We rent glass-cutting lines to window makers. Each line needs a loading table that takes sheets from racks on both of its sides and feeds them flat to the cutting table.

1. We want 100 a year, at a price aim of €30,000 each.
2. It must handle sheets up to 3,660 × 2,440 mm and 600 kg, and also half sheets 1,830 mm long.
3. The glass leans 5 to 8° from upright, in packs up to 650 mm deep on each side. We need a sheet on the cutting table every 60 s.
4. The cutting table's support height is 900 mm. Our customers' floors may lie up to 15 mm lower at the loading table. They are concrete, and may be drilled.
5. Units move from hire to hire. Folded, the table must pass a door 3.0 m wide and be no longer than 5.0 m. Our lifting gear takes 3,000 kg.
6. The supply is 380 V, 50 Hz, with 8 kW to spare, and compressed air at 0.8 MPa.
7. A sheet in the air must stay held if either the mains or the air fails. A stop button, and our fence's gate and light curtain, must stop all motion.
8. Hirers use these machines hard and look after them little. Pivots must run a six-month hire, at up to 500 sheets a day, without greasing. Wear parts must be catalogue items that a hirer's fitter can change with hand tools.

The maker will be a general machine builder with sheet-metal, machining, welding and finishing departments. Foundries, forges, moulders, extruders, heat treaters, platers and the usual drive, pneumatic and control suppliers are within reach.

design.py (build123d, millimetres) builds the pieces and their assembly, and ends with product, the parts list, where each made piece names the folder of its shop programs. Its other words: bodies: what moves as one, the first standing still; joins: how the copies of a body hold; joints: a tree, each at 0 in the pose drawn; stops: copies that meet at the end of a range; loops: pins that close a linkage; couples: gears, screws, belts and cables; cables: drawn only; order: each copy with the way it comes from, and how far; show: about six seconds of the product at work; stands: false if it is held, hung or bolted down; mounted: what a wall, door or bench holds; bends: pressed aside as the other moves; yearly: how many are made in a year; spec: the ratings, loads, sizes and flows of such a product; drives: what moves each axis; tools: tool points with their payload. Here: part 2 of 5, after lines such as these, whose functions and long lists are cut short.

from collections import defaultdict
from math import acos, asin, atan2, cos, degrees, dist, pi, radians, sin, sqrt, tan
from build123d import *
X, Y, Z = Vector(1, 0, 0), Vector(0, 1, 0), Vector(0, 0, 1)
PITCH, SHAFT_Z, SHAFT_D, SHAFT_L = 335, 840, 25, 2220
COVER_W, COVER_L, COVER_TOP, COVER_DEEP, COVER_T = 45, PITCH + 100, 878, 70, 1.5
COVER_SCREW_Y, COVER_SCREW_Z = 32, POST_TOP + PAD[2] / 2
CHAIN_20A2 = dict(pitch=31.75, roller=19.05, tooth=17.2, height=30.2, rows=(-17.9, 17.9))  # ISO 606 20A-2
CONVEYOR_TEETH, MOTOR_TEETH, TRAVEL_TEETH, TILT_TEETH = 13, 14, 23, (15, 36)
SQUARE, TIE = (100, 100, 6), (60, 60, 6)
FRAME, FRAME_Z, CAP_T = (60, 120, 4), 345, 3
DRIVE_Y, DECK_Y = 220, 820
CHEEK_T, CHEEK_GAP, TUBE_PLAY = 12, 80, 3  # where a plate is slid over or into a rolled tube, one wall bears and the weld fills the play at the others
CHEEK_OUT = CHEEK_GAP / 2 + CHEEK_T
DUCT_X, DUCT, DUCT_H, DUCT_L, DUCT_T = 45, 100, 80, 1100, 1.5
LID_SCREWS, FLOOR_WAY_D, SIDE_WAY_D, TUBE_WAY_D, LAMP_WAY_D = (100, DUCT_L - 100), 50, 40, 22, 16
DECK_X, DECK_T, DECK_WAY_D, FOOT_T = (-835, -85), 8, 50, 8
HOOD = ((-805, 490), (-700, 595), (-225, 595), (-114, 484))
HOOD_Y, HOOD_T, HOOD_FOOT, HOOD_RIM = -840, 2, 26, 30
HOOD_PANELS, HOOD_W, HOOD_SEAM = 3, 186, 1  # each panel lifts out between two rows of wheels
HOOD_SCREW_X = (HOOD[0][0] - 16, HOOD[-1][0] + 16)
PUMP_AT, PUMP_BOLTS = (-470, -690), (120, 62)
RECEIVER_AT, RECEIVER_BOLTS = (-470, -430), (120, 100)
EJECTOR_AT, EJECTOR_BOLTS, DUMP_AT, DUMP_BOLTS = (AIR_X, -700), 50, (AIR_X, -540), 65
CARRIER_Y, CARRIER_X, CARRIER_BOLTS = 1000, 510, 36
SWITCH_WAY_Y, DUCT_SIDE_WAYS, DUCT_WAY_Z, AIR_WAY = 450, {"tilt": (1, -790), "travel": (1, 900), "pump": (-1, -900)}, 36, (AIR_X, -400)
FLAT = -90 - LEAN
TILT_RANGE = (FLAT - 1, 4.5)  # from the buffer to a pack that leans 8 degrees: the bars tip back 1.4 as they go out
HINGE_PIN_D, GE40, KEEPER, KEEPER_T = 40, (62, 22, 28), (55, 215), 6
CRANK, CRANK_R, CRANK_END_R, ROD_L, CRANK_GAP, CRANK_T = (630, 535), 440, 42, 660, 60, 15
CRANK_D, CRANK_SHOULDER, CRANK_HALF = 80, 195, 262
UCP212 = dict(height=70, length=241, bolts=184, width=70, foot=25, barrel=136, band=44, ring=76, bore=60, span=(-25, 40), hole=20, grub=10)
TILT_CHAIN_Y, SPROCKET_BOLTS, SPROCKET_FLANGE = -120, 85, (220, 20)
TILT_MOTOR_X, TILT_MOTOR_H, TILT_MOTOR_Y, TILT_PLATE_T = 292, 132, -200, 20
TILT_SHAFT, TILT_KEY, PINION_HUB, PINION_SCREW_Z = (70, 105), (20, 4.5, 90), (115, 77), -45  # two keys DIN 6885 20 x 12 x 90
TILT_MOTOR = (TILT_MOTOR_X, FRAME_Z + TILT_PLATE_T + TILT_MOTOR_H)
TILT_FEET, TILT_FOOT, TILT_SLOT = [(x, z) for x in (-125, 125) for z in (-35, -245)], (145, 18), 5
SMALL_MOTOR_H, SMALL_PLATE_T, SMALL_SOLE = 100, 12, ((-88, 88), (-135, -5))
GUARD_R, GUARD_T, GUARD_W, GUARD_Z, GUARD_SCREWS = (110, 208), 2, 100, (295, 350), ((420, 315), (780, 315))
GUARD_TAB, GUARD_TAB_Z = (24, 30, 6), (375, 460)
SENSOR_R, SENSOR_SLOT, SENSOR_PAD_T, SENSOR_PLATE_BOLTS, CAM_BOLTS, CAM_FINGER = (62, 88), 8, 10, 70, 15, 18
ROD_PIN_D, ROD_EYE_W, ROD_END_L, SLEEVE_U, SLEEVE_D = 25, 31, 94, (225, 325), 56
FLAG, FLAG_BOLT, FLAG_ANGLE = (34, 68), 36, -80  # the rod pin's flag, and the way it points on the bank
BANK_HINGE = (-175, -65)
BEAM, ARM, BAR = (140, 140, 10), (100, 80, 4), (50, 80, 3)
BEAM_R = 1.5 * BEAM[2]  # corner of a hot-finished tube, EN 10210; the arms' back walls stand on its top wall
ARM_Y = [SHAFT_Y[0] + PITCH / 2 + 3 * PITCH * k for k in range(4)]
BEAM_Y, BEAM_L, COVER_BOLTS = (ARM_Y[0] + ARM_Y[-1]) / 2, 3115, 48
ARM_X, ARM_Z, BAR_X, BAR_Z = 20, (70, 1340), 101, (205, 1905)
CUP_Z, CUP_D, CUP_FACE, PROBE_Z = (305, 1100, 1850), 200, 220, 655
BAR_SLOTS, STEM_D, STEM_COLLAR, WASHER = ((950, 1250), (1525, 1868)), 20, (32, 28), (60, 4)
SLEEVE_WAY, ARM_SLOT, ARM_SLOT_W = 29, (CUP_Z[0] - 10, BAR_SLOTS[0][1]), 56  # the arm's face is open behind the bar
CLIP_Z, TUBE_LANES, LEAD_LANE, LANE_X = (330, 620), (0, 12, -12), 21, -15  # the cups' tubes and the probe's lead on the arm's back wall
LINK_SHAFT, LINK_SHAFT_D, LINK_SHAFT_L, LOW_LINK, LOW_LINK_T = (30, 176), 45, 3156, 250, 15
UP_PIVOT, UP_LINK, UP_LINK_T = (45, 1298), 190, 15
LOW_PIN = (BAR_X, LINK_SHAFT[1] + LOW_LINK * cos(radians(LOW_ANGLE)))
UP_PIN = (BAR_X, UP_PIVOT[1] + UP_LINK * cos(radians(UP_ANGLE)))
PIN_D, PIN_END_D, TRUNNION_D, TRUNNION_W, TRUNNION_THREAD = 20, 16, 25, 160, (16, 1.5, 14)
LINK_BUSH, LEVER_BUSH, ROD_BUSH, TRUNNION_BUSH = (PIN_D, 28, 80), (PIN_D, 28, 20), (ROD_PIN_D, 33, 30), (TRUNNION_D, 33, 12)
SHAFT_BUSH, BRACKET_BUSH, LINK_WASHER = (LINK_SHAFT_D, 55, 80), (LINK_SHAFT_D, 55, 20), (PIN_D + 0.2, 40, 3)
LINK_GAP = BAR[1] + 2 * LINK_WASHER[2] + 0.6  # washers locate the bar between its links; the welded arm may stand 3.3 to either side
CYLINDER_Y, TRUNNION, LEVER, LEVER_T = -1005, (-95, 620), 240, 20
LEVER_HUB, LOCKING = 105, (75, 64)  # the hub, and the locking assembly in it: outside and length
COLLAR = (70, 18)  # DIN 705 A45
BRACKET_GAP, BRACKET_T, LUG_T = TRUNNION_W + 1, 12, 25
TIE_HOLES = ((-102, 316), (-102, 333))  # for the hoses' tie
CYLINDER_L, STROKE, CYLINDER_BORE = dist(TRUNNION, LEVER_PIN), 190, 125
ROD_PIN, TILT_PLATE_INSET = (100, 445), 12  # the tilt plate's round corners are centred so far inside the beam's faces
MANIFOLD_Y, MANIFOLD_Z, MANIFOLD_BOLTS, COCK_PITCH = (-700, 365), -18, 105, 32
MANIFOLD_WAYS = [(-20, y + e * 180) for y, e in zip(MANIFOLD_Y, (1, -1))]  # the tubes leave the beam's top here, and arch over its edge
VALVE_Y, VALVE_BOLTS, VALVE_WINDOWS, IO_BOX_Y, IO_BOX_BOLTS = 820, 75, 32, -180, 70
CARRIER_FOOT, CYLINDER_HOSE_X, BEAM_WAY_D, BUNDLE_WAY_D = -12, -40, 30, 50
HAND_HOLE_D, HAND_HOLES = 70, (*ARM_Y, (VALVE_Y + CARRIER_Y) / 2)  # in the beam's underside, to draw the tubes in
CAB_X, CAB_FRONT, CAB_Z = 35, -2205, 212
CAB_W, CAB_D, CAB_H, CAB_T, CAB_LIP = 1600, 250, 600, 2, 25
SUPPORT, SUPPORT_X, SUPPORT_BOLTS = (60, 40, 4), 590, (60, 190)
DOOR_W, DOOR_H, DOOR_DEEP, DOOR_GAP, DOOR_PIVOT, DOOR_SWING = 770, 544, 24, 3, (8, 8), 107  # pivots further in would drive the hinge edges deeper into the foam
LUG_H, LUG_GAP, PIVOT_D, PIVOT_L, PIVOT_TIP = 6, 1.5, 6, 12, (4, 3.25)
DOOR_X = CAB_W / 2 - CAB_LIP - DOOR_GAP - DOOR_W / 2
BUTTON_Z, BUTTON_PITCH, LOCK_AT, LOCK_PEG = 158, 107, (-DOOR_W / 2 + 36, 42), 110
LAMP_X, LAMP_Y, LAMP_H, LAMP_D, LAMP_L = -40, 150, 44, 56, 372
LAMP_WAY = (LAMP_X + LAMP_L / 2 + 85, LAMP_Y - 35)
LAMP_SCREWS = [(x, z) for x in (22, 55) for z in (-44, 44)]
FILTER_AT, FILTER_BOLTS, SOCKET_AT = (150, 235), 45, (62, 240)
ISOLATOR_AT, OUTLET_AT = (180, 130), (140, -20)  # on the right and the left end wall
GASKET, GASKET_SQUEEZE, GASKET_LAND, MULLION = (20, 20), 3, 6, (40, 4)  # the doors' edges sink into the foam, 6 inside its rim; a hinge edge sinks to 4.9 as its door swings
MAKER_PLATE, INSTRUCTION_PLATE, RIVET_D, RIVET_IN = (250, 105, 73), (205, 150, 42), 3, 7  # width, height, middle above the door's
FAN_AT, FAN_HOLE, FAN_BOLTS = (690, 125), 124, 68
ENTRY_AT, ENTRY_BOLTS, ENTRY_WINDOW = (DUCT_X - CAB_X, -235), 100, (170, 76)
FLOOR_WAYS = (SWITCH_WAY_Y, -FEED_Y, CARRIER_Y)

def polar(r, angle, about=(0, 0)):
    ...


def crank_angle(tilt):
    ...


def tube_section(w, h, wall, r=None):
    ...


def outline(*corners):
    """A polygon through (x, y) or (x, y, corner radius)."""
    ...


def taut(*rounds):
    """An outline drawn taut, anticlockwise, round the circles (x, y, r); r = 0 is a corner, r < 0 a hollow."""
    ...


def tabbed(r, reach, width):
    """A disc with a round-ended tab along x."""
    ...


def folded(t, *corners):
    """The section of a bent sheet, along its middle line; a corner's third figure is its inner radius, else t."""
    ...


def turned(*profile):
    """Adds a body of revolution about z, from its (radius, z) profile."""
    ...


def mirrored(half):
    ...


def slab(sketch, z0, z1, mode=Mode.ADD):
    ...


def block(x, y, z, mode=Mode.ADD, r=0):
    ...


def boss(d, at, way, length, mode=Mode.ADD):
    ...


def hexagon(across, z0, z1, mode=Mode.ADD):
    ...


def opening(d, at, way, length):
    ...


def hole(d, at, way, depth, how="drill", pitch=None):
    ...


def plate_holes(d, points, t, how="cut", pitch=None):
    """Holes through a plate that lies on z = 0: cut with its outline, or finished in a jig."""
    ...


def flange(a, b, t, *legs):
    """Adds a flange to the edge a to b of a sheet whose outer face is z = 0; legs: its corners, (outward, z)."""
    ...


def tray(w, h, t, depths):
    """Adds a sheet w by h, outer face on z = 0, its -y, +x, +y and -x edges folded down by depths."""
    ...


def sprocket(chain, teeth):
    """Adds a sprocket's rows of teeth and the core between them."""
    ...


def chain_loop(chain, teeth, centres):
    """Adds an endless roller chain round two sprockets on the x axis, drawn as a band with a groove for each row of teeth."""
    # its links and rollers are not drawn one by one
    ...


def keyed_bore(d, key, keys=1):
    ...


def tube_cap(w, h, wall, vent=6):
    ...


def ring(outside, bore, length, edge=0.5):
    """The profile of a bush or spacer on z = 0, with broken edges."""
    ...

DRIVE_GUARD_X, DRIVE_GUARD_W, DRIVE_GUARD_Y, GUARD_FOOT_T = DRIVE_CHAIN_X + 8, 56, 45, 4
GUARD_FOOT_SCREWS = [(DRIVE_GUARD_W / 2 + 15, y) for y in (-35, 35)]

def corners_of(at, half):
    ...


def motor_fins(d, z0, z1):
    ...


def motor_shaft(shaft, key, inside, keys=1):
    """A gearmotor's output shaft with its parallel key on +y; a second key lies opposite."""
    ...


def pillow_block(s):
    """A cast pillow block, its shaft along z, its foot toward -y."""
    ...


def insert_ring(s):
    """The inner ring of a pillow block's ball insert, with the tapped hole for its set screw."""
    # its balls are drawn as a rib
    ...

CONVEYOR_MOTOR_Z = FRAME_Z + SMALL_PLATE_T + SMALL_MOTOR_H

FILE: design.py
def shaft_slots(axes, r):
    """Cuts slots, open toward -z, for shafts that run along x through the points (y, z)."""
    for y, z in axes:
        extrude(Plane.YZ * taut((y, z, r), (y, -200, r)), amount=100, both=True, mode=Mode.SUBTRACT)


COVER_AXES, COVER_SLOT = [(way * PITCH / 2, SHAFT_Z - COVER_TOP) for way in (-1, 1)], SHAFT_D / 2 + 2.5


def make_chain_cover():
    """Its long side, toward -x, is screwed to two post pads."""
    with BuildPart() as p:
        tray(COVER_W, COVER_L, COVER_T, (COVER_DEEP, 0, COVER_DEEP, COVER_TOP - COVER_SCREW_Z + 8))
        shaft_slots(COVER_AXES, COVER_SLOT)
        for way in (-1, 1):
            opening(5.5, (0, way * (PITCH / 2 - COVER_SCREW_Y), COVER_SCREW_Z - COVER_TOP), -X, COVER_W)
    return p.part


def cover_side(ends, deep, axes, r):
    """The wall that closes a cover; it is welded on, since the brake cannot reach into so narrow a box."""
    with BuildPart() as p:
        block(ends, (-deep, 0), (0, COVER_T), r=2 * COVER_T)
        for x, y in axes:
            slab(taut((x, y, r), (x, -200, r)), 0, COVER_T, Mode.SUBTRACT)
    return p.part


def make_chain_cover_side():
    return cover_side((-COVER_L / 2, COVER_L / 2), COVER_DEEP, COVER_AXES, COVER_SLOT)


DRIVE_GUARD_H, DRIVE_GUARD_DEEP, DRIVE_GUARD_SLOT = COVER_TOP - FRAME_Z - SMALL_PLATE_T - GUARD_FOOT_T + 2 * COVER_T, 2 * DRIVE_GUARD_Y - 6, SHAFT_D / 2 + 4
DRIVE_GUARD_AXES = [(z - COVER_TOP + DRIVE_GUARD_H / 2, -DRIVE_GUARD_Y) for z in (SHAFT_Z, CONVEYOR_MOTOR_Z)]


def make_drive_guard():
    """Stands on the motor plate by its welded foot; its web faces the cabinet."""
    with BuildPart() as p:
        tray(DRIVE_GUARD_W, DRIVE_GUARD_H, COVER_T, (0, 0, DRIVE_GUARD_DEEP, DRIVE_GUARD_DEEP))
        shaft_slots(DRIVE_GUARD_AXES, DRIVE_GUARD_SLOT)
    return p.part


def make_drive_guard_side():
    return cover_side((2 * COVER_T - DRIVE_GUARD_H / 2, DRIVE_GUARD_H / 2), DRIVE_GUARD_DEEP, DRIVE_GUARD_AXES[:1], DRIVE_GUARD_SLOT)


def make_drive_guard_foot():
    with BuildPart() as p:
        block((-DRIVE_GUARD_W / 2 - 3, GUARD_FOOT_SCREWS[0][0] + 12), (-DRIVE_GUARD_Y - 5, DRIVE_GUARD_Y + 5), (0, GUARD_FOOT_T), r=4)
        plate_holes(6.6, GUARD_FOOT_SCREWS, GUARD_FOOT_T)
    return p.part


# ---------------------------------------------------------------- tilt drive

TILT_GLAND = (-112, 0, -450)


def make_tilt_gearmotor():
    """Three-stage planetary gearmotor on slotted feet, IEC 100 brake motor: the output face is z = 0."""
    with BuildPart() as p:
        turned((0, 0), (70, 0), (82, -30), (92, -110), (122, -120), (122, -195), (96, -205), (96, -280), (100, -280), (100, -300), (82, -300), (82, -460), (92, -460), (92, -590, 28), (0, -590))
        motor_fins(184, -460, -300)
        block((-TILT_FOOT[0], TILT_FOOT[0]), (-TILT_MOTOR_H, TILT_FOOT[1] - TILT_MOTOR_H), (-270, -10))
        block((-80, 80), (-TILT_MOTOR_H, -40), (-120, -20))
        block((-140, -70), (-48, 48), (TILT_GLAND[2] + 20, -325), r=8)
        boss(28, TILT_GLAND, Z, 20)
        with PolarLocations(110, 12, 15):
            with Locations((0, 0, -199)):
                Cylinder(8, 16)
        for x, z in TILT_FEET:
            extrude(Plane.XZ.offset(TILT_MOTOR_H) * taut((x - TILT_SLOT, z, 9), (x + TILT_SLOT, z, 9)), amount=TILT_FOOT[1], dir=Y, mode=Mode.SUBTRACT)
        opening(TILT_SHAFT[0] + 0.1, (0, 0, 0), -Z, 100)
        opening(110, (0, 0, -590), Z, 3)
    return p.part


def make_tilt_output():
    return motor_shaft(TILT_SHAFT, TILT_KEY, 100, keys=2)


def make_tilt_pinion():
    with BuildPart() as p:
        sprocket(CHAIN_20A2, TILT_TEETH[0])
        boss(PINION_HUB[0], (0, 0, 0), -Z, PINION_HUB[1])
        keyed_bore(TILT_SHAFT[0], TILT_KEY, keys=2)
        opening(10, (0, 0, PINION_SCREW_Z), X, PINION_HUB[0])
    return p.part


SPROCKET_HALF = CHAIN_20A2["rows"][1] + CHAIN_20A2["tooth"] / 2
SPROCKET_HOLES = [polar(SPROCKET_BOLTS, 60 * k) for k in range(6)]


def make_tilt_sprocket():
    with BuildPart() as p:
        sprocket(CHAIN_20A2, TILT_TEETH[1])
        opening(CRANK_D + 0.1, (0, 0, -50), Z, 100)
        for x, y in SPROCKET_HOLES:
            opening(17.5, (x, y, -50), Z, 100)
        opening(280, (0, 0, SPROCKET_HALF), -Z, 2 * SPROCKET_HALF - 20)
    return p.part


def make_tilt_chain():
    with BuildPart() as p:
        chain_loop(CHAIN_20A2, TILT_TEETH, dist(TILT_MOTOR, CRANK))
    return p.part


JOURNAL_R = UCP212["bore"] / 2 - 0.01
CRANK_SHAFT_END = ((CRANK_D / 2, CRANK_SHOULDER - 1), (CRANK_D / 2 - 1, CRANK_SHOULDER), (JOURNAL_R, CRANK_SHOULDER), (JOURNAL_R, CRANK_HALF - 1.5), (JOURNAL_R - 1.5, CRANK_HALF), (0, CRANK_HALF))
CRANK_SHAFT = mirrored(CRANK_SHAFT_END) + CRANK_SHAFT_END


def make_crank_shaft():
    with BuildPart() as p:
        turned(*CRANK_SHAFT)
        for way in (-1, 1):
            hole(8, (way * CAM_BOLTS, 0, CRANK_HALF), -Z, 18, "blind tap")
    return p.part


def make_crank_plate():
    with BuildPart() as p:
        slab(taut((0, 0, 75), (CRANK_R, 0, CRANK_END_R)), 0, CRANK_T)
        plate_holes(CRANK_D + 0.1, [(0, 0)], CRANK_T)
        plate_holes(ROD_PIN_D, [(CRANK_R, 0)], CRANK_T, "ream")
        plate_holes(8, [(CRANK_R - FLAG_BOLT, 0)], CRANK_T, "tap")
    return p.part


def make_sprocket_flange():
    d, t = SPROCKET_FLANGE
    with BuildPart() as p:
        boss(d, (0, 0, 0), Z, t)
        plate_holes(CRANK_D + 0.1, [(0, 0)], t)
        plate_holes(16, SPROCKET_HOLES, t, "tap")
    return p.part


def make_crank_bearing():
    return pillow_block(UCP212)


def make_crank_bearing_ring():
    return insert_ring(UCP212)


def make_switch_cam():  # its finger points along the crank
    with BuildPart() as p:
        slab(tabbed(28, SENSOR_R[1], CAM_FINGER), 0, 4)
        plate_holes(9, [(-CAM_BOLTS, 0), (CAM_BOLTS, 0)], 4)
    return p.part


PEDESTAL_Z = FRAME_Z + SQUARE[1] / 2
# Upright, flat, and overtravel past each: a switch stands where the finger's leading edge meets it; the two at the flat end stay covered as far as the buffer
SENSORS = [(r, round(crank_angle(tilt) + way * degrees(asin(CAM_FINGER / 2 / r))))
           for r, tilt, way in ((SENSOR_R[0], TILT_RANGE[1] / 2, -1), (SENSOR_R[0], FLAT, 1), (SENSOR_R[1], (FLAT + TILT_RANGE[0]) / 2, 1), (SENSOR_R[1], TILT_RANGE[1] + 1, -1))]
CRANK_SENSORS = [polar(r, angle) for r, angle in SENSORS]


def make_sensor_plate():  # the switches are clamped in slots: the inner upper one sets the upright angle, 95 to 99.5 degrees
    with BuildPart() as p:
        block((-110, 110), (PEDESTAL_Z - CRANK[1] - 25, 58), (0, 6), r=8)
        plate_holes(56, [(0, 0)], 6)
        plate_holes(6.6, [(way * SENSOR_PLATE_BOLTS, PEDESTAL_Z - CRANK[1]) for way in (-1, 1)], 6)
        for at, (r, angle) in zip(CRANK_SENSORS, SENSORS):
            slab(taut(*[(*polar(SENSOR_SLOT, angle + way * 90, at), 6.2) for way in (-1, 1)]), 0, 6, Mode.SUBTRACT)
    return p.part


GUARD_ROUNDS = ((*CRANK, GUARD_R[1]), (*TILT_MOTOR, GUARD_R[0]))
GUARD_X = (TILT_MOTOR[0] - GUARD_R[0], CRANK[0] + GUARD_R[1])
GUARD_BACK_SCREWS = [(x + way * (GUARD_T + GUARD_TAB[0] / 2), z) for x, way in zip(GUARD_X, (1, -1)) for z in GUARD_TAB_Z]


def make_guard_face():
    with BuildPart() as p:
        slab(taut((GUARD_X[0], GUARD_Z[0], 0), (GUARD_X[1], GUARD_Z[0], 0), *GUARD_ROUNDS), 0, GUARD_T)
        for (x, z), r in ((CRANK, CRANK_D / 2 + 8), (TILT_MOTOR, PINION_HUB[0] / 2 + 5)):
            slab(taut((x, z, r), (x, 0, r)), 0, GUARD_T, Mode.SUBTRACT)
        plate_holes(6.6, GUARD_SCREWS, GUARD_T)
    return p.part


def make_guard_back():  # lifts out between the conveyor shafts, to reach the chain
    with BuildPart() as p:
        slab(taut((GUARD_X[0], GUARD_Z[1], 0), (GUARD_X[1], GUARD_Z[1], 0), *GUARD_ROUNDS), 0, GUARD_T)
        slab(taut((*CRANK, CRANK_D / 2 + 8), (CRANK[0], 0, CRANK_D / 2 + 8)), 0, GUARD_T, Mode.SUBTRACT)
        plate_holes(6.6, GUARD_BACK_SCREWS, GUARD_T)
    return p.part


def make_guard_tab():
    w, h, t = GUARD_TAB
    with BuildPart() as p:
        block((-w / 2, w / 2), (-h / 2, h / 2), (0, t), r=2)
        plate_holes(6, [(0, 0)], t, "tap")
    return p.part


def make_guard_rim():
    edge = lambda inset, foot: taut((GUARD_X[0] + inset, foot, 0), (GUARD_X[1] - inset, foot, 0), *[(x, z, r - inset) for x, z, r in GUARD_ROUNDS])
    with BuildPart() as p:
        slab(edge(0, GUARD_Z[1]), 0, GUARD_W)
        slab(edge(GUARD_T, GUARD_Z[0]), 0, GUARD_W, Mode.SUBTRACT)
    return p.part


def plain_pin(d, length, lead):
    """The profile of a pin on z = 0, with a lead-in at each end."""
    r = d / 2
    return ((0, 0), (r - lead, 0), (r, lead), (r, length - lead), (r - lead, length), (0, length))


CRANK_OUT = CRANK_GAP / 2 + CRANK_T
ROD_PIN_PROFILE = plain_pin(ROD_PIN_D - 0.05, 2 * CRANK_OUT + KEEPER_T + 6, 1)


def make_rod_pin():
    with BuildPart() as p:
        turned(*ROD_PIN_PROFILE)
    return p.part


def make_rod_pin_flag():  # welded on the pin; its bolt keeps the pin from turning and from working out
    w, length = FLAG
    with BuildPart() as p:
        block((-w / 2 - 1, length - w / 2 - 1), (-w / 2, w / 2), (0, KEEPER_T), r=7)
        plate_holes(ROD_PIN_D + 0.1, [(0, 0)], KEEPER_T)
        plate_holes(9, [(FLAG_BOLT, 0)], KEEPER_T)
    return p.part


ROD_SPACER = ring(36, ROD_PIN_D + 0.2, (CRANK_GAP - ROD_EYE_W) / 2 - 0.3)


def make_rod_spacer():
    with BuildPart() as p:
        turned(*ROD_SPACER)
    return p.part


def make_gooseneck():
    """x runs from the crank pin to the bank's pin."""
    with BuildPart() as p:
        slab(taut((SLEEVE_U[1] - 50, -40, 0), (345, -10, 30), (465, -55, -85), (ROD_L, 0, 46), (602, 205, -140), (460, 10, 97), (310, 92, -52), (SLEEVE_U[1] - 50, 40, 0)), 0, LUG_T)
        block((SLEEVE_U[0], SLEEVE_U[1]), (-SLEEVE_D / 2, SLEEVE_D / 2), (0, LUG_T), Mode.SUBTRACT)
        plate_holes(ROD_BUSH[1], [(ROD_L, 0)], LUG_T, "ream")
    return p.part


SLEEVE_L = SLEEVE_U[1] - SLEEVE_U[0]
ROD_SLEEVE = ((12, 0), (SLEEVE_D / 2 - 2, 0), (SLEEVE_D / 2, 2), (SLEEVE_D / 2, SLEEVE_L - 1), (SLEEVE_D / 2 - 1, SLEEVE_L), (0, SLEEVE_L), (0, 60), (12, 60))


def make_rod_sleeve():  # tapped M24 x 2, right-hand
    with BuildPart() as p:
        turned(*ROD_SLEEVE)
    return p.part


ADJUSTER_U, ADJUSTER_HALF, ADJUSTER_COLLAR = (ROD_END_L + SLEEVE_U[0]) / 2, 100, 38
ADJUSTER_END = ((22, ADJUSTER_COLLAR - 2), (20, ADJUSTER_COLLAR), (10.5, ADJUSTER_COLLAR), (10.5, ADJUSTER_COLLAR + 5), (12, ADJUSTER_COLLAR + 5), (12, ADJUSTER_HALF - 1.5), (10.5, ADJUSTER_HALF), (0, ADJUSTER_HALF))
ROD_ADJUSTER = mirrored(ADJUSTER_END) + ADJUSTER_END


def make_rod_adjuster():  # a turnbuckle, M24 x 2, left-hand toward -z: it sets the flat bank level with the conveyor
    with BuildPart() as p:
        turned(*ROD_ADJUSTER)
        hole(14, (0, 22, 0), -Y, 44)  # for a tommy bar
    return p.part


def make_rod_end():  # SIL25T/K, PTFE-lined, female M24 x 2, left-hand; its spherical seat is drawn as a stepped bore
    with BuildPart() as p:
        boss(60, (0, 0, -11), Z, 22)
        block((0, 42), (-16, 16), (-11, 11))
        boss(34, (38, 0, 0), X, ROD_END_L - 50)
        boss(42, (ROD_END_L - 12, 0, 0), X, 12)
        opening(24, (ROD_END_L, 0, 0), -X, 48)
        opening(36.1, (0, 0, -20), Z, 40)
        opening(43, (0, 0, -5), Z, 10)
    return p.part


def make_rod_end_ball():
    h = ROD_EYE_W / 2
    with BuildPart() as p:
        turned((12.5, -h), (18, -h), (18, -4.95), (21.4, -4.95), (21.4, 4.95), (18, 4.95), (18, h), (12.5, h))
    return p.part


HINGE_PIN = plain_pin(HINGE_PIN_D - 0.04, 2 * CHEEK_OUT + 18, 2)
SPACER_L, SPACER_BORE = (CHEEK_GAP - GE40[2]) / 2 - 0.3, HINGE_PIN_D / 2 + 0.15
HINGE_SPACER = ((SPACER_BORE + 0.5, 0), (23.5, 0), (23.5, 2), (34.5, 2), (35, 2.5), (35, SPACER_L - 0.5), (34.5, SPACER_L), (SPACER_BORE + 0.5, SPACER_L), (SPACER_BORE, SPACER_L - 0.5), (SPACER_BORE, 0.5))


def make_hinge_pin():
    with BuildPart() as p:
        turned(*HINGE_PIN)
    return p.part


def make_hinge_keeper():
    with BuildPart() as p:
        slab(tabbed(33, KEEPER[0], 26), 0, KEEPER_T)
        plate_holes(HINGE_PIN_D + 0.1, [(0, 0)], KEEPER_T)
        plate_holes(11, [(KEEPER[0], 0)], KEEPER_T)
    return p.part


def make_hinge_spacer():  # its nose locates the ball, its shoulder keeps the lug on the bearing
    with BuildPart() as p:
        turned(*HINGE_SPACER)
    return p.part


def make_hinge_bearing():  # GE40UK-2RS, PTFE-lined; its spherical seat is drawn as a stepped bore
    d, w, _ = GE40
    with BuildPart() as p:
        turned((24.05, -w / 2), (d / 2, -w / 2), (d / 2, w / 2), (24.05, w / 2), (24.05, 6), (26.55, 6), (26.55, -6), (24.05, -6))
    return p.part


def make_hinge_bearing_ball():
    w = GE40[2]
    with BuildPart() as p:
        turned((HINGE_PIN_D / 2, -w / 2), (24, -w / 2), (24, -5.95), (26.5, -5.95), (26.5, 5.95), (24, 5.95), (24, w / 2), (HINGE_PIN_D / 2, w / 2))
    return p.part


# ---------------------------------------------------------------- arm bank

def make_beam():
    half, wall = BEAM[0] / 2, BEAM[2]
    along = lambda y: BEAM_Y - y
    with BuildPart() as p:
        slab(tube_section(*BEAM, BEAM_R), -BEAM_L / 2, BEAM_L / 2)
        for x, y in [(0, y) for y in ARM_Y] + MANIFOLD_WAYS:
            hole(BUNDLE_WAY_D, (x, half, along(y)), -Y, wall)
        for y in HAND_HOLES:
            hole(HAND_HOLE_D, (0, -half, along(y)), Y, wall)
        hole(42, (CARRIER_FOOT, half, along(CARRIER_Y)), -Y, wall)
        for x, y in ((0, IO_BOX_Y), (CYLINDER_HOSE_X, CYLINDER_Y)):
            hole(BEAM_WAY_D, (x, half, along(y)), -Y, wall)
        for way in (-1, 1):
            hole(6, (CARRIER_FOOT + way * CARRIER_BOLTS, half, along(CARRIER_Y)), -Y, wall, "tap")
            hole(6, (0, half, along(IO_BOX_Y + way * IO_BOX_BOLTS)), -Y, wall, "tap")
            hole(BUNDLE_WAY_D, (-half, 0, along(VALVE_Y + way * VALVE_WINDOWS)), X, wall)  # the valve island's ports reach in here
            for y, z, bolts in [(y, MANIFOLD_Z, MANIFOLD_BOLTS) for y in MANIFOLD_Y] + [(VALVE_Y, 0, VALVE_BOLTS)]:
                hole(6, (-half, z, along(y + way * bolts)), X, wall, "tap")
    return p.part


BEAM_SCREWS = corners_of((0, 0), (COVER_BOLTS, COVER_BOLTS))


def make_beam_insert():
    inside = BEAM[0] / 2 - BEAM[2]
    with BuildPart() as p:
        block((TUBE_PLAY / 2 - inside, inside - TUBE_PLAY / 2), (-inside, inside - TUBE_PLAY), (0, 6), r=BEAM_R - BEAM[2] + 1)
        plate_holes(100, [(0, 0)], 6)
        plate_holes(6, BEAM_SCREWS, 6, "tap")
    return p.part


def make_beam_cover():
    half = BEAM[0] / 2
    with BuildPart() as p:
        block((-half, half), (-half, half), (0, CAP_T), r=BEAM_R)
        plate_holes(6.6, BEAM_SCREWS, CAP_T)
    return p.part


def make_hinge_lug():
    face, flat = -BEAM[0] / 2, BEAM[0] / 2 - BEAM_R
    with BuildPart() as p:
        slab(taut((face, -flat, 0), (face, flat, 0), (*BANK_HINGE, 60)), 0, LUG_T)
        plate_holes(GE40[0] - 0.04, [BANK_HINGE], LUG_T, "bore")
    return p.part


def make_tilt_plate():  # it rings the beam and is welded to all four walls
    half, flat = BEAM[0] / 2, BEAM[0] / 2 - TILT_PLATE_INSET
    with BuildPart() as p:
        slab(taut((-flat, -flat, 30), (flat, -flat, 42), (125, 180, 30), (*ROD_PIN, 55), (-half, 110, -20), (-flat, flat, 30)), 0, CRANK_T)
        block((-half - TUBE_PLAY / 2, half + TUBE_PLAY / 2), (-half - TUBE_PLAY, half), (0, CRANK_T), Mode.SUBTRACT, BEAM_R)
        plate_holes(LINK_SHAFT_D + 15, [LINK_SHAFT], CRANK_T)
        plate_holes(ROD_PIN_D, [ROD_PIN], CRANK_T, "ream")
        plate_holes(8, [polar(FLAG_BOLT, FLAG_ANGLE, ROD_PIN)], CRANK_T, "tap")
    return p.part


def make_cylinder_bracket():
    half, (x, z) = BEAM[0] / 2, TRUNNION
    with BuildPart() as p:
        slab(outline((-half, half), (half, half), (half + 4, 200, 40), (x + 35, z + 46, 10), (x - 35, z + 46, 10), (-128, 230, 40), (-105, 38, 8), (-half, 38)), 0, BRACKET_T)
        plate_holes(TRUNNION_BUSH[1], [TRUNNION], BRACKET_T, "ream")
        plate_holes(BRACKET_BUSH[1], [LINK_SHAFT], BRACKET_T, "ream")
        plate_holes(6, TIE_HOLES, BRACKET_T, "drill")
    return p.part


def make_trunnion_pin():  # goes through the bracket's bush, and seats on the cylinder's trunnion block
    d, _, length = TRUNNION_THREAD
    with BuildPart() as p:
        turned((0, -length), (d / 2, -length), (d / 2, 0), (TRUNNION_D / 2 - 0.5, 0), (TRUNNION_D / 2 - 0.025, 0.5), (TRUNNION_D / 2 - 0.025, BRACKET_T), (0, BRACKET_T))
        hexagon(12, BRACKET_T - 8, BRACKET_T, Mode.SUBTRACT)
    return p.part


def make_arm():
    half = ARM[1] / 2
    with BuildPart() as p:
        slab(tube_section(*ARM), *ARM_Z)
        for (x, z), bush in ((LINK_SHAFT, SHAFT_BUSH), (UP_PIVOT, LINK_BUSH)):
            hole(bush[1], (x - ARM_X, half, z), -Y, ARM[1], "ream")
        # nuts and elbows sink into this slot wherever the cups are set, and the tubes follow the bar out through it
        extrude(Plane.YZ * taut(*[(0, z, ARM_SLOT_W / 2) for z in ARM_SLOT]), amount=ARM[0] / 2, dir=X, mode=Mode.SUBTRACT)
        hole(30, (-ARM[0] / 2, 0, 135), X, ARM[2])
    return p.part


def make_tube_clip():  # z = 0 is the arm's back wall
    ends, high = (TUBE_LANES[2] - 7, LEAD_LANE + 5), LANE_X - ARM_X + ARM[0] / 2 - ARM[2]
    with BuildPart() as p:
        block(ends, (-14, 14), (0, 2), r=2)
        block(ends, (-5, 5), (2, high + 5))
        for x, d in [(x, TUBE_D) for x in TUBE_LANES] + [(LEAD_LANE, LEAD_D)]:
            opening(d, (x, -6, high), Y, 12)
            block((x - 0.4 * d, x + 0.4 * d), (-6, 6), (high, high + 5), Mode.SUBTRACT)
    return p.part


ARM_HOSE_X = -5


def make_arm_cap():
    with BuildPart() as p:
        block((2 - ARM[0] / 2, ARM[0] / 2 - 2), (2 - ARM[1] / 2, ARM[1] / 2 - 2), (0, CAP_T), r=6)
        plate_holes(TUBE_WAY_D, [(ARM_HOSE_X - ARM_X, 0)], CAP_T)
    return p.part


def make_cup_bar():
    half, slot = BAR[0] / 2, SLEEVE_WAY / 2
    with BuildPart() as p:
        slab(tube_section(*BAR), *BAR_Z)
        for low, high in BAR_SLOTS:
            extrude(Plane.YZ * taut((0, low, slot), (0, high, slot)), amount=half, both=True, mode=Mode.SUBTRACT)
        hole(SLEEVE_WAY, (half, 0, CUP_Z[0]), -X, BAR[0])
        hole(12, (half, 0, PROBE_Z), -X, BAR[0], "tap", 1)
        for x, z in (LOW_PIN, UP_PIN):
            hole(LINK_BUSH[1], (0, BAR[1] / 2, z), -Y, BAR[1], "ream")
    return p.part


def make_bar_cap():
    return tube_cap(*BAR, vent=0)


PIN_HALF = LINK_GAP / 2 + UP_LINK_T
LINK_PIN_END = ((PIN_D / 2 - 0.03, LINK_GAP / 2 - 0.5), (PIN_D / 2 - 0.5, LINK_GAP / 2), (PIN_END_D / 2 + 0.03, LINK_GAP / 2), (PIN_END_D / 2 + 0.03, PIN_HALF - 1), (PIN_END_D / 2 - 0.3, PIN_HALF), (0, PIN_HALF))
LINK_PIN = mirrored(LINK_PIN_END) + LINK_PIN_END


def make_link_pin():
    with BuildPart() as p:
        turned(*LINK_PIN)
    return p.part


def make_upper_link():
    with BuildPart() as p:
        block((-26, UP_LINK + 26), (-24, 24), (0, UP_LINK_T), r=17)
        plate_holes(PIN_END_D, [(0, 0), (UP_LINK, 0)], UP_LINK_T, "ream")
    return p.part


def make_lower_link():
    with BuildPart() as p:
        slab(taut((0, 0, 37), (LOW_LINK, 0, 20)), 0, LOW_LINK_T)
        plate_holes(LINK_SHAFT_D, [(0, 0)], LOW_LINK_T, "ream")
        plate_holes(PIN_END_D, [(LOW_LINK, 0)], LOW_LINK_T, "ream")
        hole(8, (0, 38, LOW_LINK_T / 2), -Y, 76)
    return p.part


LOW_LINK_Y, LINK_SHAFT_FIT = (LINK_GAP + LOW_LINK_T) / 2, LINK_SHAFT_D - 0.05
LINK_SHAFT_PROFILE = plain_pin(LINK_SHAFT_FIT, LINK_SHAFT_L, 0.6)


def make_link_shaft():  # bar as sold, at about 30 HRC; no hole weakens it at the lever
    with BuildPart() as p:
        turned(*LINK_SHAFT_PROFILE)
        for y in [y + way * LOW_LINK_Y for y in ARM_Y for way in (-1, 1)]:
            hole(8, (0, LINK_SHAFT_D / 2, BEAM_Y - y + LINK_SHAFT_L / 2), -Y, LINK_SHAFT_D)
    return p.part


def make_shaft_collar():
    with BuildPart() as p:
        turned(*ring(COLLAR[0], LINK_SHAFT_D, COLLAR[1], 1))
        opening(10, (0, 0, COLLAR[1] / 2), Y, COLLAR[0])
    return p.part


BORE_STOCK = 0.8  # left on the diameter of a seat that is bored afterwards
LEVER_HUB_PROFILE = ring(LEVER_HUB, LOCKING[0] - BORE_STOCK, LOCKING[1], 1.5)


def make_lever_hub():
    with BuildPart() as p:
        turned(*LEVER_HUB_PROFILE)
        hole(LOCKING[0], (0, 0, LOCKING[1]), -Z, LOCKING[1], "bore")
    return p.part


def make_locking_assembly():  # eight M8 screws draw its cones tight on shaft and hub; drawn as one ring
    d, length = LOCKING
    with BuildPart() as p:
        turned(*ring(d, LINK_SHAFT_FIT, length))
        with PolarLocations((d + LINK_SHAFT_D) / 4, 8):
            with Locations((0, 0, length + 4)):
                Cylinder(6.5, 8)
    return p.part


def make_lever():
    with BuildPart() as p:
        slab(taut((0, 0, LEVER_HUB / 2 + 16), (LEVER, 0, 28)), 0, LEVER_T)
        plate_holes(LEVER_HUB + 0.1, [(0, 0)], LEVER_T)
        plate_holes(LEVER_BUSH[1], [(LEVER, 0)], LEVER_T, "ream")
    return p.part


# A compact cylinder, 86 longer than its stroke. Its z runs along its rod from the trunnion's axis, which is y
CYLINDER_CAP, CYLINDER_Z, TIE_RODS = 140, (-122, -90, 122, 154), 55


def make_cylinder_barrel():
    with BuildPart() as p:
        boss(CYLINDER_BORE + 8, (0, 0, CYLINDER_Z[1]), Z, CYLINDER_Z[2] - CYLINDER_Z[1])
        block((-70, 70), (-TRUNNION_W / 2, TRUNNION_W / 2), (-22, 22), r=16)
        for way in (-1, 1):
            opening(TRUNNION_THREAD[0], (0, way * TRUNNION_W / 2, 0), Y * -way, TRUNNION_THREAD[2] + 1)
        for x, y in corners_of((0, 0), (TIE_RODS, TIE_RODS)):
            boss(12, (x, y, CYLINDER_Z[1]), Z, CYLINDER_Z[2] - CYLINDER_Z[1])
        opening(CYLINDER_BORE, (0, 0, -100), Z, 250)
    return p.part


def cylinder_cap(z0, z1):
    half = CYLINDER_CAP / 2
    block((-half, half), (-half, half), (z0, z1), r=14)
    boss(18, (-half, 0, (z0 + z1) / 2), -X, 16)  # port with its flow control and pilot check valve


def make_cylinder_rear_cap():
    with BuildPart() as p:
        cylinder_cap(*CYLINDER_Z[:2])
        for k in range(4):
            slab(outline(polar(24, 90 * k + 10), polar(58, 90 * k + 6), polar(58, 90 * k + 38), polar(24, 90 * k + 34)), CYLINDER_Z[0], CYLINDER_Z[0] + 8, Mode.SUBTRACT)
            slab(outline(polar(24, 90 * k + 56), polar(58, 90 * k + 52), polar(58, 90 * k + 84), polar(24, 90 * k + 80)), CYLINDER_Z[0], CYLINDER_Z[0] + 8, Mode.SUBTRACT)
        for x, y in corners_of((0, 0), (TIE_RODS, TIE_RODS)):
            opening(16, (x, y, CYLINDER_Z[0]), Z, 10)
    return p.part


def make_cylinder_front_cap():
    with BuildPart() as p:
        cylinder_cap(*CYLINDER_Z[2:])
        boss(58, (0, 0, CYLINDER_Z[3]), Z, 22)
        opening(32.1, (0, 0, 0), Z, 200)
    return p.part


CLEVIS_W, CLEVIS_L = 40, 80  # ISO 8140, M20 x 1.5


def make_piston_rod():  # with its piston, lock nut and clevis
    with BuildPart() as p:
        boss(CYLINDER_BORE - 0.1, (0, 0, CYLINDER_Z[1] + 0.2), Z, CYLINDER_Z[2] - CYLINDER_Z[1] - STROKE - 0.4)
        boss(32, (0, 0, CYLINDER_Z[1] + 0.2), Z, CYLINDER_L - CLEVIS_L - 10 - CYLINDER_Z[1])
        hexagon(30, CYLINDER_L - CLEVIS_L - 10, CYLINDER_L - CLEVIS_L)
        extrude(Plane.XZ * taut((-CLEVIS_W / 2, CYLINDER_L - CLEVIS_L, 0), (CLEVIS_W / 2, CYLINDER_L - CLEVIS_L, 0), (0, CYLINDER_L, 25)), amount=CLEVIS_W / 2, both=True)
        block((-30, 30), (-LEVER_T / 2 - 0.3, LEVER_T / 2 + 0.3), (CYLINDER_L - 46, CYLINDER_L + 30), Mode.SUBTRACT)
        opening(20, (0, -30, CYLINDER_L), Y, 60)
    return p.part


def shoulder_screw(d, shoulder, thread_d, thread_l, head_d, head_h):
    with BuildPart() as p:
        turned((0, head_h), (head_d / 2 - 1, head_h), (head_d / 2, head_h - 1), (head_d / 2, 0), (d / 2 - 0.025, 0), (d / 2 - 0.025, -shoulder), (thread_d / 2, -shoulder),
               (thread_d / 2, -shoulder - thread_l), (0, -shoulder - thread_l))
        hexagon(d / 2, head_h * 0.4, head_h, Mode.SUBTRACT)
    return p.part


def make_clevis_screw():
    return shoulder_screw(PIN_D, CLEVIS_W, 16, 22, 30, 14)


STEM_BACK, STEM_NOSE = WASHER[1] * 2 + BAR[0] + 14, 19
CUP_STEM = ((6.58, -STEM_BACK), (STEM_D / 2 - 1.2, -STEM_BACK), (STEM_D / 2, 1.2 - STEM_BACK), (STEM_D / 2, -3), (STEM_D / 2 - 1.2, -3), (STEM_D / 2 - 1.2, 0),
            (STEM_COLLAR[0] / 2, 0), (STEM_COLLAR[0] / 2, STEM_COLLAR[1] - 1),
            (STEM_COLLAR[0] / 2 - 1, STEM_COLLAR[1]), (6.8, STEM_COLLAR[1]), (6.8, STEM_COLLAR[1] + 3), (8, STEM_COLLAR[1] + 3), (8, STEM_COLLAR[1] + STEM_NOSE - 1), (7, STEM_COLLAR[1] + STEM_NOSE),
            (4, STEM_COLLAR[1] + STEM_NOSE), (4, 0), (5, 0), (5, 14 - STEM_BACK), (6.58, 14 - STEM_BACK))
STEM_X = BAR_X + BAR[0] / 2 + WASHER[1]
CUP_BACK = STEM_X + STEM_COLLAR[1]


def make_cup_stem():  # M20 x 1.5 through the bar, M16 x 1.5 into the cup, G1/4 for the elbow; anaerobic sealant locks and seals all three
    with BuildPart() as p:
        turned(*CUP_STEM)
    return p.part


STEM_SLEEVE = ring(SLEEVE_WAY - 1, STEM_D + 0.6, BAR[0] - 0.6)


def make_stem_sleeve():  # goes on with the stem, through both walls, and keeps the nut from crushing the bar
    with BuildPart() as p:
        turned(*STEM_SLEEVE)
    return p.part


def make_cup_washer():
    with BuildPart() as p:
        boss(WASHER[0], (0, 0, 0), Z, WASHER[1])
        plate_holes(STEM_D + 0.6, [(0, 0)], WASHER[1])
    return p.part


def make_cup_plate():
    with BuildPart() as p:
        turned((8, 0), (18, 0), (19, 14), (48, 14), (49, 8), (54, 8), (54, 22), (3, 22), (3, 20), (8, 20))
        with PolarLocations(33, 8):
            with Locations((0, 0, 11)):
                Box(32, 5, 8)
    return p.part


def make_cup_rubber():  # double lip
    r, face = CUP_D / 2, CUP_FACE - CUP_BACK
    with BuildPart() as p:
        turned((54, 13), (67, 13, 3), (69, 21), (84, 25, 4), (r - 3, 42, 6), (r, face), (r - 3, face), (r - 12, 44), (r - 20, 44), (r - 18, face - 4), (r - 21, face - 4), (r - 30, 42), (12, 42), (12, 22), (54, 22))
    return p.part


ELBOW_H, ELBOW_REACH = 15, 22


def make_elbow():  # G1/4, for 8 mm tube, which leaves toward -y
    with BuildPart() as p:
        boss(13.16, (0, 0, 0), -Z, 8)
        hexagon(17, 0, 6)
        boss(15, (0, 0, 6), Z, ELBOW_H + 1)
        boss(12, (0, 0, ELBOW_H), -Y, ELBOW_REACH)
        opening(7.5, (0, 0, -8), Z, ELBOW_H + 13)
        opening(6, (0, 0, ELBOW_H), -Y, ELBOW_REACH)
    return p.part


def make_probe_switch():  # M12 x 1 barrel, z = 0 on the bar's face; the glass pushes its plunger in, which is drawn fixed
    with BuildPart() as p:
        turned((0, -BAR[0] - 8), (6, -BAR[0] - 8), (6, 0), (9, 0), (9, 28), (4.5, 32), (4.5, 66), (0, 66))
        hexagon(22, 0, 10)
    return p.part


def make_probe_tip():
    with BuildPart() as p:
        turned((0, 66), (15, 66, 2), (15, 104, 5), (0, 104))
    return p.part


COCK_TOP, COCK_OUT, GALLERY = 32, 20, (100, -28)

def make_manifold():  # a shut-off cock and a flow check valve for each of six cups, ported upward, on a gallery that is fed from one end
    with BuildPart() as p:
        block((-MANIFOLD_BOLTS - 10, MANIFOLD_BOLTS + 10), (-26, 26), (0, 12), r=4)
        plate_holes(6.6, [(-MANIFOLD_BOLTS, 0), (MANIFOLD_BOLTS, 0)], 12)
        block((8 - GALLERY[0], GALLERY[0] - 8), (GALLERY[1] - 12, GALLERY[1] + 12), (8, 32))
        boss(16, (-GALLERY[0], GALLERY[1], COCK_OUT), X, 2 * GALLERY[0])
        for k in range(6):
            x = COCK_PITCH * (k - 2.5)
            boss(20, (x, GALLERY[1], COCK_OUT), Y, COCK_TOP - GALLERY[1])
            boss(24, (x, 8, COCK_OUT), Y, 18)  # the check valve: it shuts when its cup or tube leaks badly
            boss(8, (x, 0, 28), Z, 10)
            block((x - 4, x + 4), (-6, 28), (36, 41))
    return p.part


# Its ports lie under its base, (along, up, size): vacuum, air and lead; two manifold feeds and two cylinder hoses
VALVE_PORTS = [(way * VALVE_WINDOWS + x, y, d) for way, x, y, d in ((-1, 0, -9, 22), (-1, -8, 11, 15), (-1, 10, 12, 10), (1, -9, -9, 15), (1, 9, -9, 15), (1, -9, 9, 13), (1, 9, 9, 13))]
VALVE_PORT_L = 12


def make_valve_island():  # bistable grip valve, spring-closed release valve and cylinder valves, with the vacuum switch
    with BuildPart() as p:
        block((-VALVE_BOLTS - 10, VALVE_BOLTS + 10), (-40, 40), (0, 12), r=4)
        plate_holes(6.6, [(-VALVE_BOLTS, 0), (VALVE_BOLTS, 0)], 12)
        for x, y, d in VALVE_PORTS:
            boss(d, (x, y, 0), -Z, VALVE_PORT_L)
        for k in range(4):
            x = 30 * (k - 1.5)
            block((x - 13, x + 13), (-40, 18), (12, 42), r=2)
            boss(24, (x, 18, 27), Y, 30)
    return p.part


def make_bank_junction_box():
    with BuildPart() as p:
        block((-55, 55), (-56, 56), (0, 38), r=4)
        block((-12, 12), (-IO_BOX_BOLTS - 10, IO_BOX_BOLTS + 10), (0, 4))
        plate_holes(6.6, [(0, -IO_BOX_BOLTS), (0, IO_BOX_BOLTS)], 4)
        boss(BEAM_WAY_D - 0.4, (0, 0, 0), -Z, BEAM[2] + 1)  # its gland lines the hole under it
        opening(BEAM_WAY_D - 4, (0, 0, 0), -Z, BEAM[2] + 1)
    return p.part


def make_carrier_end():
    with BuildPart() as p:
        block((-CARRIER_BOLTS - 8, CARRIER_BOLTS + 8), (-28, 28), (0, 4), r=4)
        block((-26, 26), (-28, 28), (4, 36), r=4)
        boss(41.6, (0, 0, 0), -Z, max(DECK_T, BEAM[2]) + 1)  # lines the hole under it
        opening(38, (0, 0, 36), -Z, 50)
        plate_holes(6.6, [(-CARRIER_BOLTS, 0), (CARRIER_BOLTS, 0)], 4)
    return p.part


# ---------------------------------------------------------------- vacuum plant and trunking

def feet(bolts, d, t=FOOT_T):
    for x in (-bolts[0], bolts[0]):
        block((x - 18, x + 18), (-bolts[1] - 14, bolts[1] + 14), (0, t), r=3)
    plate_holes(d, corners_of((0, 0), bolts), t)


def make_vacuum_pump():  # rotary vane pump with inlet filter and check valve
    with BuildPart() as p:
        feet(PUMP_BOLTS, 9)
        block((-140, 140), (-30, 30), (5, 40))
        boss(100, (-190, 0, 85), X, 380)
        boss(150, (-95, 0, 95), X, 190)
        block((-190, -140), (-48, 48), (30, 150), r=10)
        block((10, 90), (-40, 40), (160, 205), r=6)
        boss(70, (-60, 0, 160), Z, 55)
    return p.part


def make_receiver():  # 8 litres
    with BuildPart() as p:
        feet(RECEIVER_BOLTS, 9)
        for x in (-RECEIVER_BOLTS[0], RECEIVER_BOLTS[0]):
            block((x - 15, x + 15), (-50, 50), (5, 50))
        revolve(Plane.XZ * outline((-210, 100), (210, 100), (210, 180, 50), (-210, 180, 50)), Axis((0, 0, 100), X))
    return p.part


def make_ejector():  # holds the vacuum from the air supply if the pump stops
    with BuildPart() as p:
        block((-18, 18), (-EJECTOR_BOLTS - 10, EJECTOR_BOLTS + 10), (0, 4), r=3)
        plate_holes(6.6, [(0, -EJECTOR_BOLTS), (0, EJECTOR_BOLTS)], 4)
        block((-18, 18), (-38, 38), (4, 55), r=3)
        boss(24, (0, -15, 55), Z, 45)
    return p.part


def make_dump_valve():  # lets the air out of both banks when the safety relay drops
    with BuildPart() as p:
        block((-20, 20), (-DUMP_BOLTS - 10, DUMP_BOLTS + 10), (0, 4), r=3)
        plate_holes(6.6, [(0, -DUMP_BOLTS), (0, DUMP_BOLTS)], 4)
        block((-28, 28), (-52, 52), (4, 62), r=3)
        for way in (-1, 1):
            block((-16, 16), (way * 26 - 20, way * 26 + 20), (62, 92), r=3)  # a pilot valve for each channel
    return p.part


DECK_TOP = FRAME_Z + DECK_T


def make_hood():
    """One panel of the hood."""
    foot, (left, right) = DECK_TOP + HOOD_T / 2, (HOOD[0][0], HOOD[-1][0])
    with BuildPart() as p:
        slab(folded(HOOD_T, (left - HOOD_FOOT, foot), (left, foot), *HOOD, (right, foot), (right + HOOD_FOOT, foot)), -HOOD_W / 2, HOOD_W / 2)
        for x in HOOD_SCREW_X:
            opening(6.6, (x, DECK_TOP - 1, 0), Y, HOOD_T + 2)
    return p.part


def make_hood_rim():
    (left, right), foot = (HOOD[0][0], HOOD[-1][0]), DECK_TOP + 10
    edge = lambda inset, z: outline((left + inset, z), (right - inset, z), *[(x - inset * a, h - inset * b, 2) for (x, h), (a, b) in zip(HOOD[::-1], ((1, 0.41), (0.41, 1), (-0.41, 1), (-1, 0.41)))])
    with BuildPart() as p:
        slab(edge(-0.5, foot), 0, HOOD_T)
        slab(edge(HOOD_RIM, DECK_TOP), 0, HOOD_T, Mode.SUBTRACT)
    return p.part


def make_duct():
    """The half toward the cabinet; the other half is the same piece, turned round."""
    a, t = (DUCT - DUCT_T) / 2, DUCT_T
    with BuildPart() as p:
        slab(folded(t, (-a, DUCT_H), (-a, t / 2), (a, t / 2), (a, DUCT_H)), 0, DUCT_L)
        for d, z in [(6.6, DRIVE_Y), (6.6, DECK_Y)] + [(FLOOR_WAY_D, z) for z in FLOOR_WAYS]:
            opening(d, (0, -1, z), Y, t + 2)
        for way, y in (DUCT_SIDE_WAYS["tilt"], DUCT_SIDE_WAYS["pump"]):
            opening(SIDE_WAY_D, (0, DUCT_WAY_Z, -y), X * way, DUCT)
        for z in LID_SCREWS:
            opening(3.2, (-DUCT, DUCT_H - 12, z), X, 2 * DUCT)
    return p.part


def make_duct_lid():
    a, t = (DUCT + DUCT_T) / 2, DUCT_T
    with BuildPart() as p:
        slab(folded(t, (a, DUCT_H - 20), (a, DUCT_H + 1.5 * t), (-a, DUCT_H + 1.5 * t), (-a, DUCT_H - 20)), 0, DUCT_L)
        for z in LID_SCREWS:
            opening(4.5, (0, DUCT_H - 12, z), X, DUCT)
    return p.part


# ---------------------------------------------------------------- cabinet: x to the right, y up, z out of its front, from the middle of the front

def make_cabinet_shell():
    t, h = CAB_T, CAB_H / 2
    section = folded(t, (t / 2, h - CAB_LIP), (t / 2, h - t / 2), (CAB_D - t / 2, h - t / 2), (CAB_D - t / 2, t / 2 - h), (t / 2, t / 2 - h), (t / 2, CAB_LIP - h))
    with BuildPart() as p:
        extrude(Plane((0, 0, 0), x_dir=-Z, z_dir=X) * section, amount=CAB_W / 2 - t, both=True)
        for way in (-1, 1):
            for y in SUPPORT_BOLTS:
                opening(9, (way * SUPPORT_X - CAB_X, -h - 1, -y), Y, t + 2)
            for x, y in LAMP_SCREWS:
                opening(3.2, (LAMP_X + way * (LAMP_L / 2 - x), h + 1, y - LAMP_Y), -Y, t + 2)
            for e in (-1, 1):
                hole(PIVOT_D + 1, (way * (DOOR_X + DOOR_W / 2 - DOOR_PIVOT[0]), e * h, -DOOR_PIVOT[1]), Y * -e, t)  # way for the door's pivot
            opening(3.2, (ENTRY_AT[0] + way * ENTRY_BOLTS, ENTRY_AT[1], -CAB_D - 1), Z, t + 2)
        for x, y in corners_of(FAN_AT, (FAN_BOLTS, FAN_BOLTS)):
            opening(3.2, (x, -h - 1, -y), Y, t + 2)
        extrude(Plane.XZ.offset(h) * outline(*[(x, -y, 4) for x, y in corners_of(FAN_AT, (FAN_HOLE / 2, FAN_HOLE / 2))]), amount=t, dir=Y, mode=Mode.SUBTRACT)
        opening(LAMP_WAY_D, (LAMP_WAY[0], h + 1, -LAMP_WAY[1]), -Y, t + 2)
        slab(outline(*[(x, y, 8) for x, y in corners_of(ENTRY_AT, (ENTRY_WINDOW[0] / 2, ENTRY_WINDOW[1] / 2))]), -CAB_D - 1, t + 1 - CAB_D, Mode.SUBTRACT)
    return p.part


def cabinet_end(front, holes, windows=()):
    """An end wall, outer face on z = 0, with the door jamb folded at its front edge (front: +1 or -1 along x)."""
    t, h = CAB_T, CAB_H / 2
    with BuildPart() as p:
        slab(outline((-2 * t * front, -h), (-2 * t * front, h), (-CAB_D * front, h, 2 * t), (-CAB_D * front, -h, 2 * t)), -t, 0)
        flange((-2 * t * front, (CAB_LIP - h - 0.5) * front), (-2 * t * front, (h - CAB_LIP + 0.5) * front), t, (1.5 * t, -t / 2), (1.5 * t, -CAB_LIP))
        for d, back, up in holes:
            opening(d, (-back * front, up, 1), -Z, t + 2)
        for back, up in windows:
            slab(outline(*[(x, y, 4) for x, y in corners_of((-back * front, up), (FAN_HOLE / 2, FAN_HOLE / 2))]), -t, 0, Mode.SUBTRACT)
    return p.part


def make_cabinet_left_end():
    screws = [(FILTER_AT[0] + way * FILTER_BOLTS, FILTER_AT[1]) for way in (-1, 1)] + corners_of(OUTLET_AT, (FAN_BOLTS, FAN_BOLTS))
    return cabinet_end(1, [(3.2, *at) for at in screws], [OUTLET_AT])


def make_cabinet_right_end():
    return cabinet_end(-1, [(22.5, *SOCKET_AT), (22.5, *ISOLATOR_AT)])


GASKET_HALF = (DOOR_X + DOOR_W / 2 + GASKET_LAND, DOOR_H / 2 + GASKET_LAND)


def door_windows(post, t):
    """Cuts the opening behind each door, on both sides of a middle post."""
    x, y = GASKET_HALF[0] - GASKET[0], GASKET_HALF[1] - GASKET[0]
    for way in (-1, 1):
        block(sorted((way * post / 2, way * x)), (-y, y), (0, t), Mode.SUBTRACT, 5)


def make_door_frame():  # the rebate that both doors close on
    x, y = CAB_W / 2 - CAB_T, CAB_H / 2 - CAB_T
    with BuildPart() as p:
        block((-x, x), (-y, y - 1), (0, CAB_T), r=3)
        door_windows(MULLION[0], CAB_T)
    return p.part


def make_door_gasket():  # its strips are drawn as one
    x, y = GASKET_HALF
    with BuildPart() as p:
        block((-x, x), (-y, y), (0, GASKET[1]), r=5)
        door_windows(GASKET[0], GASKET[1])
    return p.part


def make_mullion():  # stiffens the frame's middle post
    w, t = MULLION
    with BuildPart() as p:
        block((-w / 2, w / 2), (CAB_T - CAB_H / 2, CAB_H / 2 - CAB_T), (0, t))
    return p.part


def make_door_lug():
    with BuildPart() as p:
        block((-30, 30), (CAB_T - DOOR_PIVOT[1], DOOR_DEEP - GASKET_SQUEEZE - DOOR_PIVOT[1] - 0.5), (0, LUG_H))
        plate_holes(PIVOT_D, [(0, 0)], LUG_H, "tap")
    return p.part


def rivets_of(plate, up):
    return corners_of((0, up), (plate[0] / 2 - RIVET_IN, plate[1] / 2 - RIVET_IN))


def door(pivot_side, plate, holes):
    with BuildPart() as p:
        tray(DOOR_W, DOOR_H, CAB_T, (DOOR_DEEP,) * 4)
        for way in (-1, 1):
            hole(PIVOT_TIP[0] + 0.2, (pivot_side * (DOOR_W / 2 - DOOR_PIVOT[0]), way * DOOR_H / 2, -DOOR_PIVOT[1]), Y * -way, CAB_T)
        for d, x, y in holes + [(RIVET_D + 0.1, x, y) for x, y in rivets_of(plate, plate[2])]:
            opening(d, (x, y, 1), -Z, CAB_T + 2)
    return p.part


def make_left_door():
    return door(-1, MAKER_PLATE, [(22.5, k * BUTTON_PITCH, BUTTON_Z) for k in (-1, 0, 1)])


def make_right_door():
    return door(1, INSTRUCTION_PLATE, [(22.5, 0, BUTTON_Z), (22.5, *LOCK_AT), (8.2, LOCK_AT[0], LOCK_AT[1] - LOCK_PEG)])


def make_door_tab():  # the right door holds the left one shut by it
    with BuildPart() as p:
        block((-10, 12), (-40, 40), (0, CAB_T), r=2)
    return p.part


def make_door_pivot():  # its dog point is the hinge pin, its shoulder sets the door's height; thread locker holds it
    (tip, reach), r = PIVOT_TIP, PIVOT_D / 2
    with BuildPart() as p:
        turned((0, -PIVOT_L), (tip / 2, -PIVOT_L), (tip / 2, reach - PIVOT_L), (r, reach - PIVOT_L), (r, 0), (0, 0))
        hexagon(r, -5, 0, Mode.SUBTRACT)
    return p.part
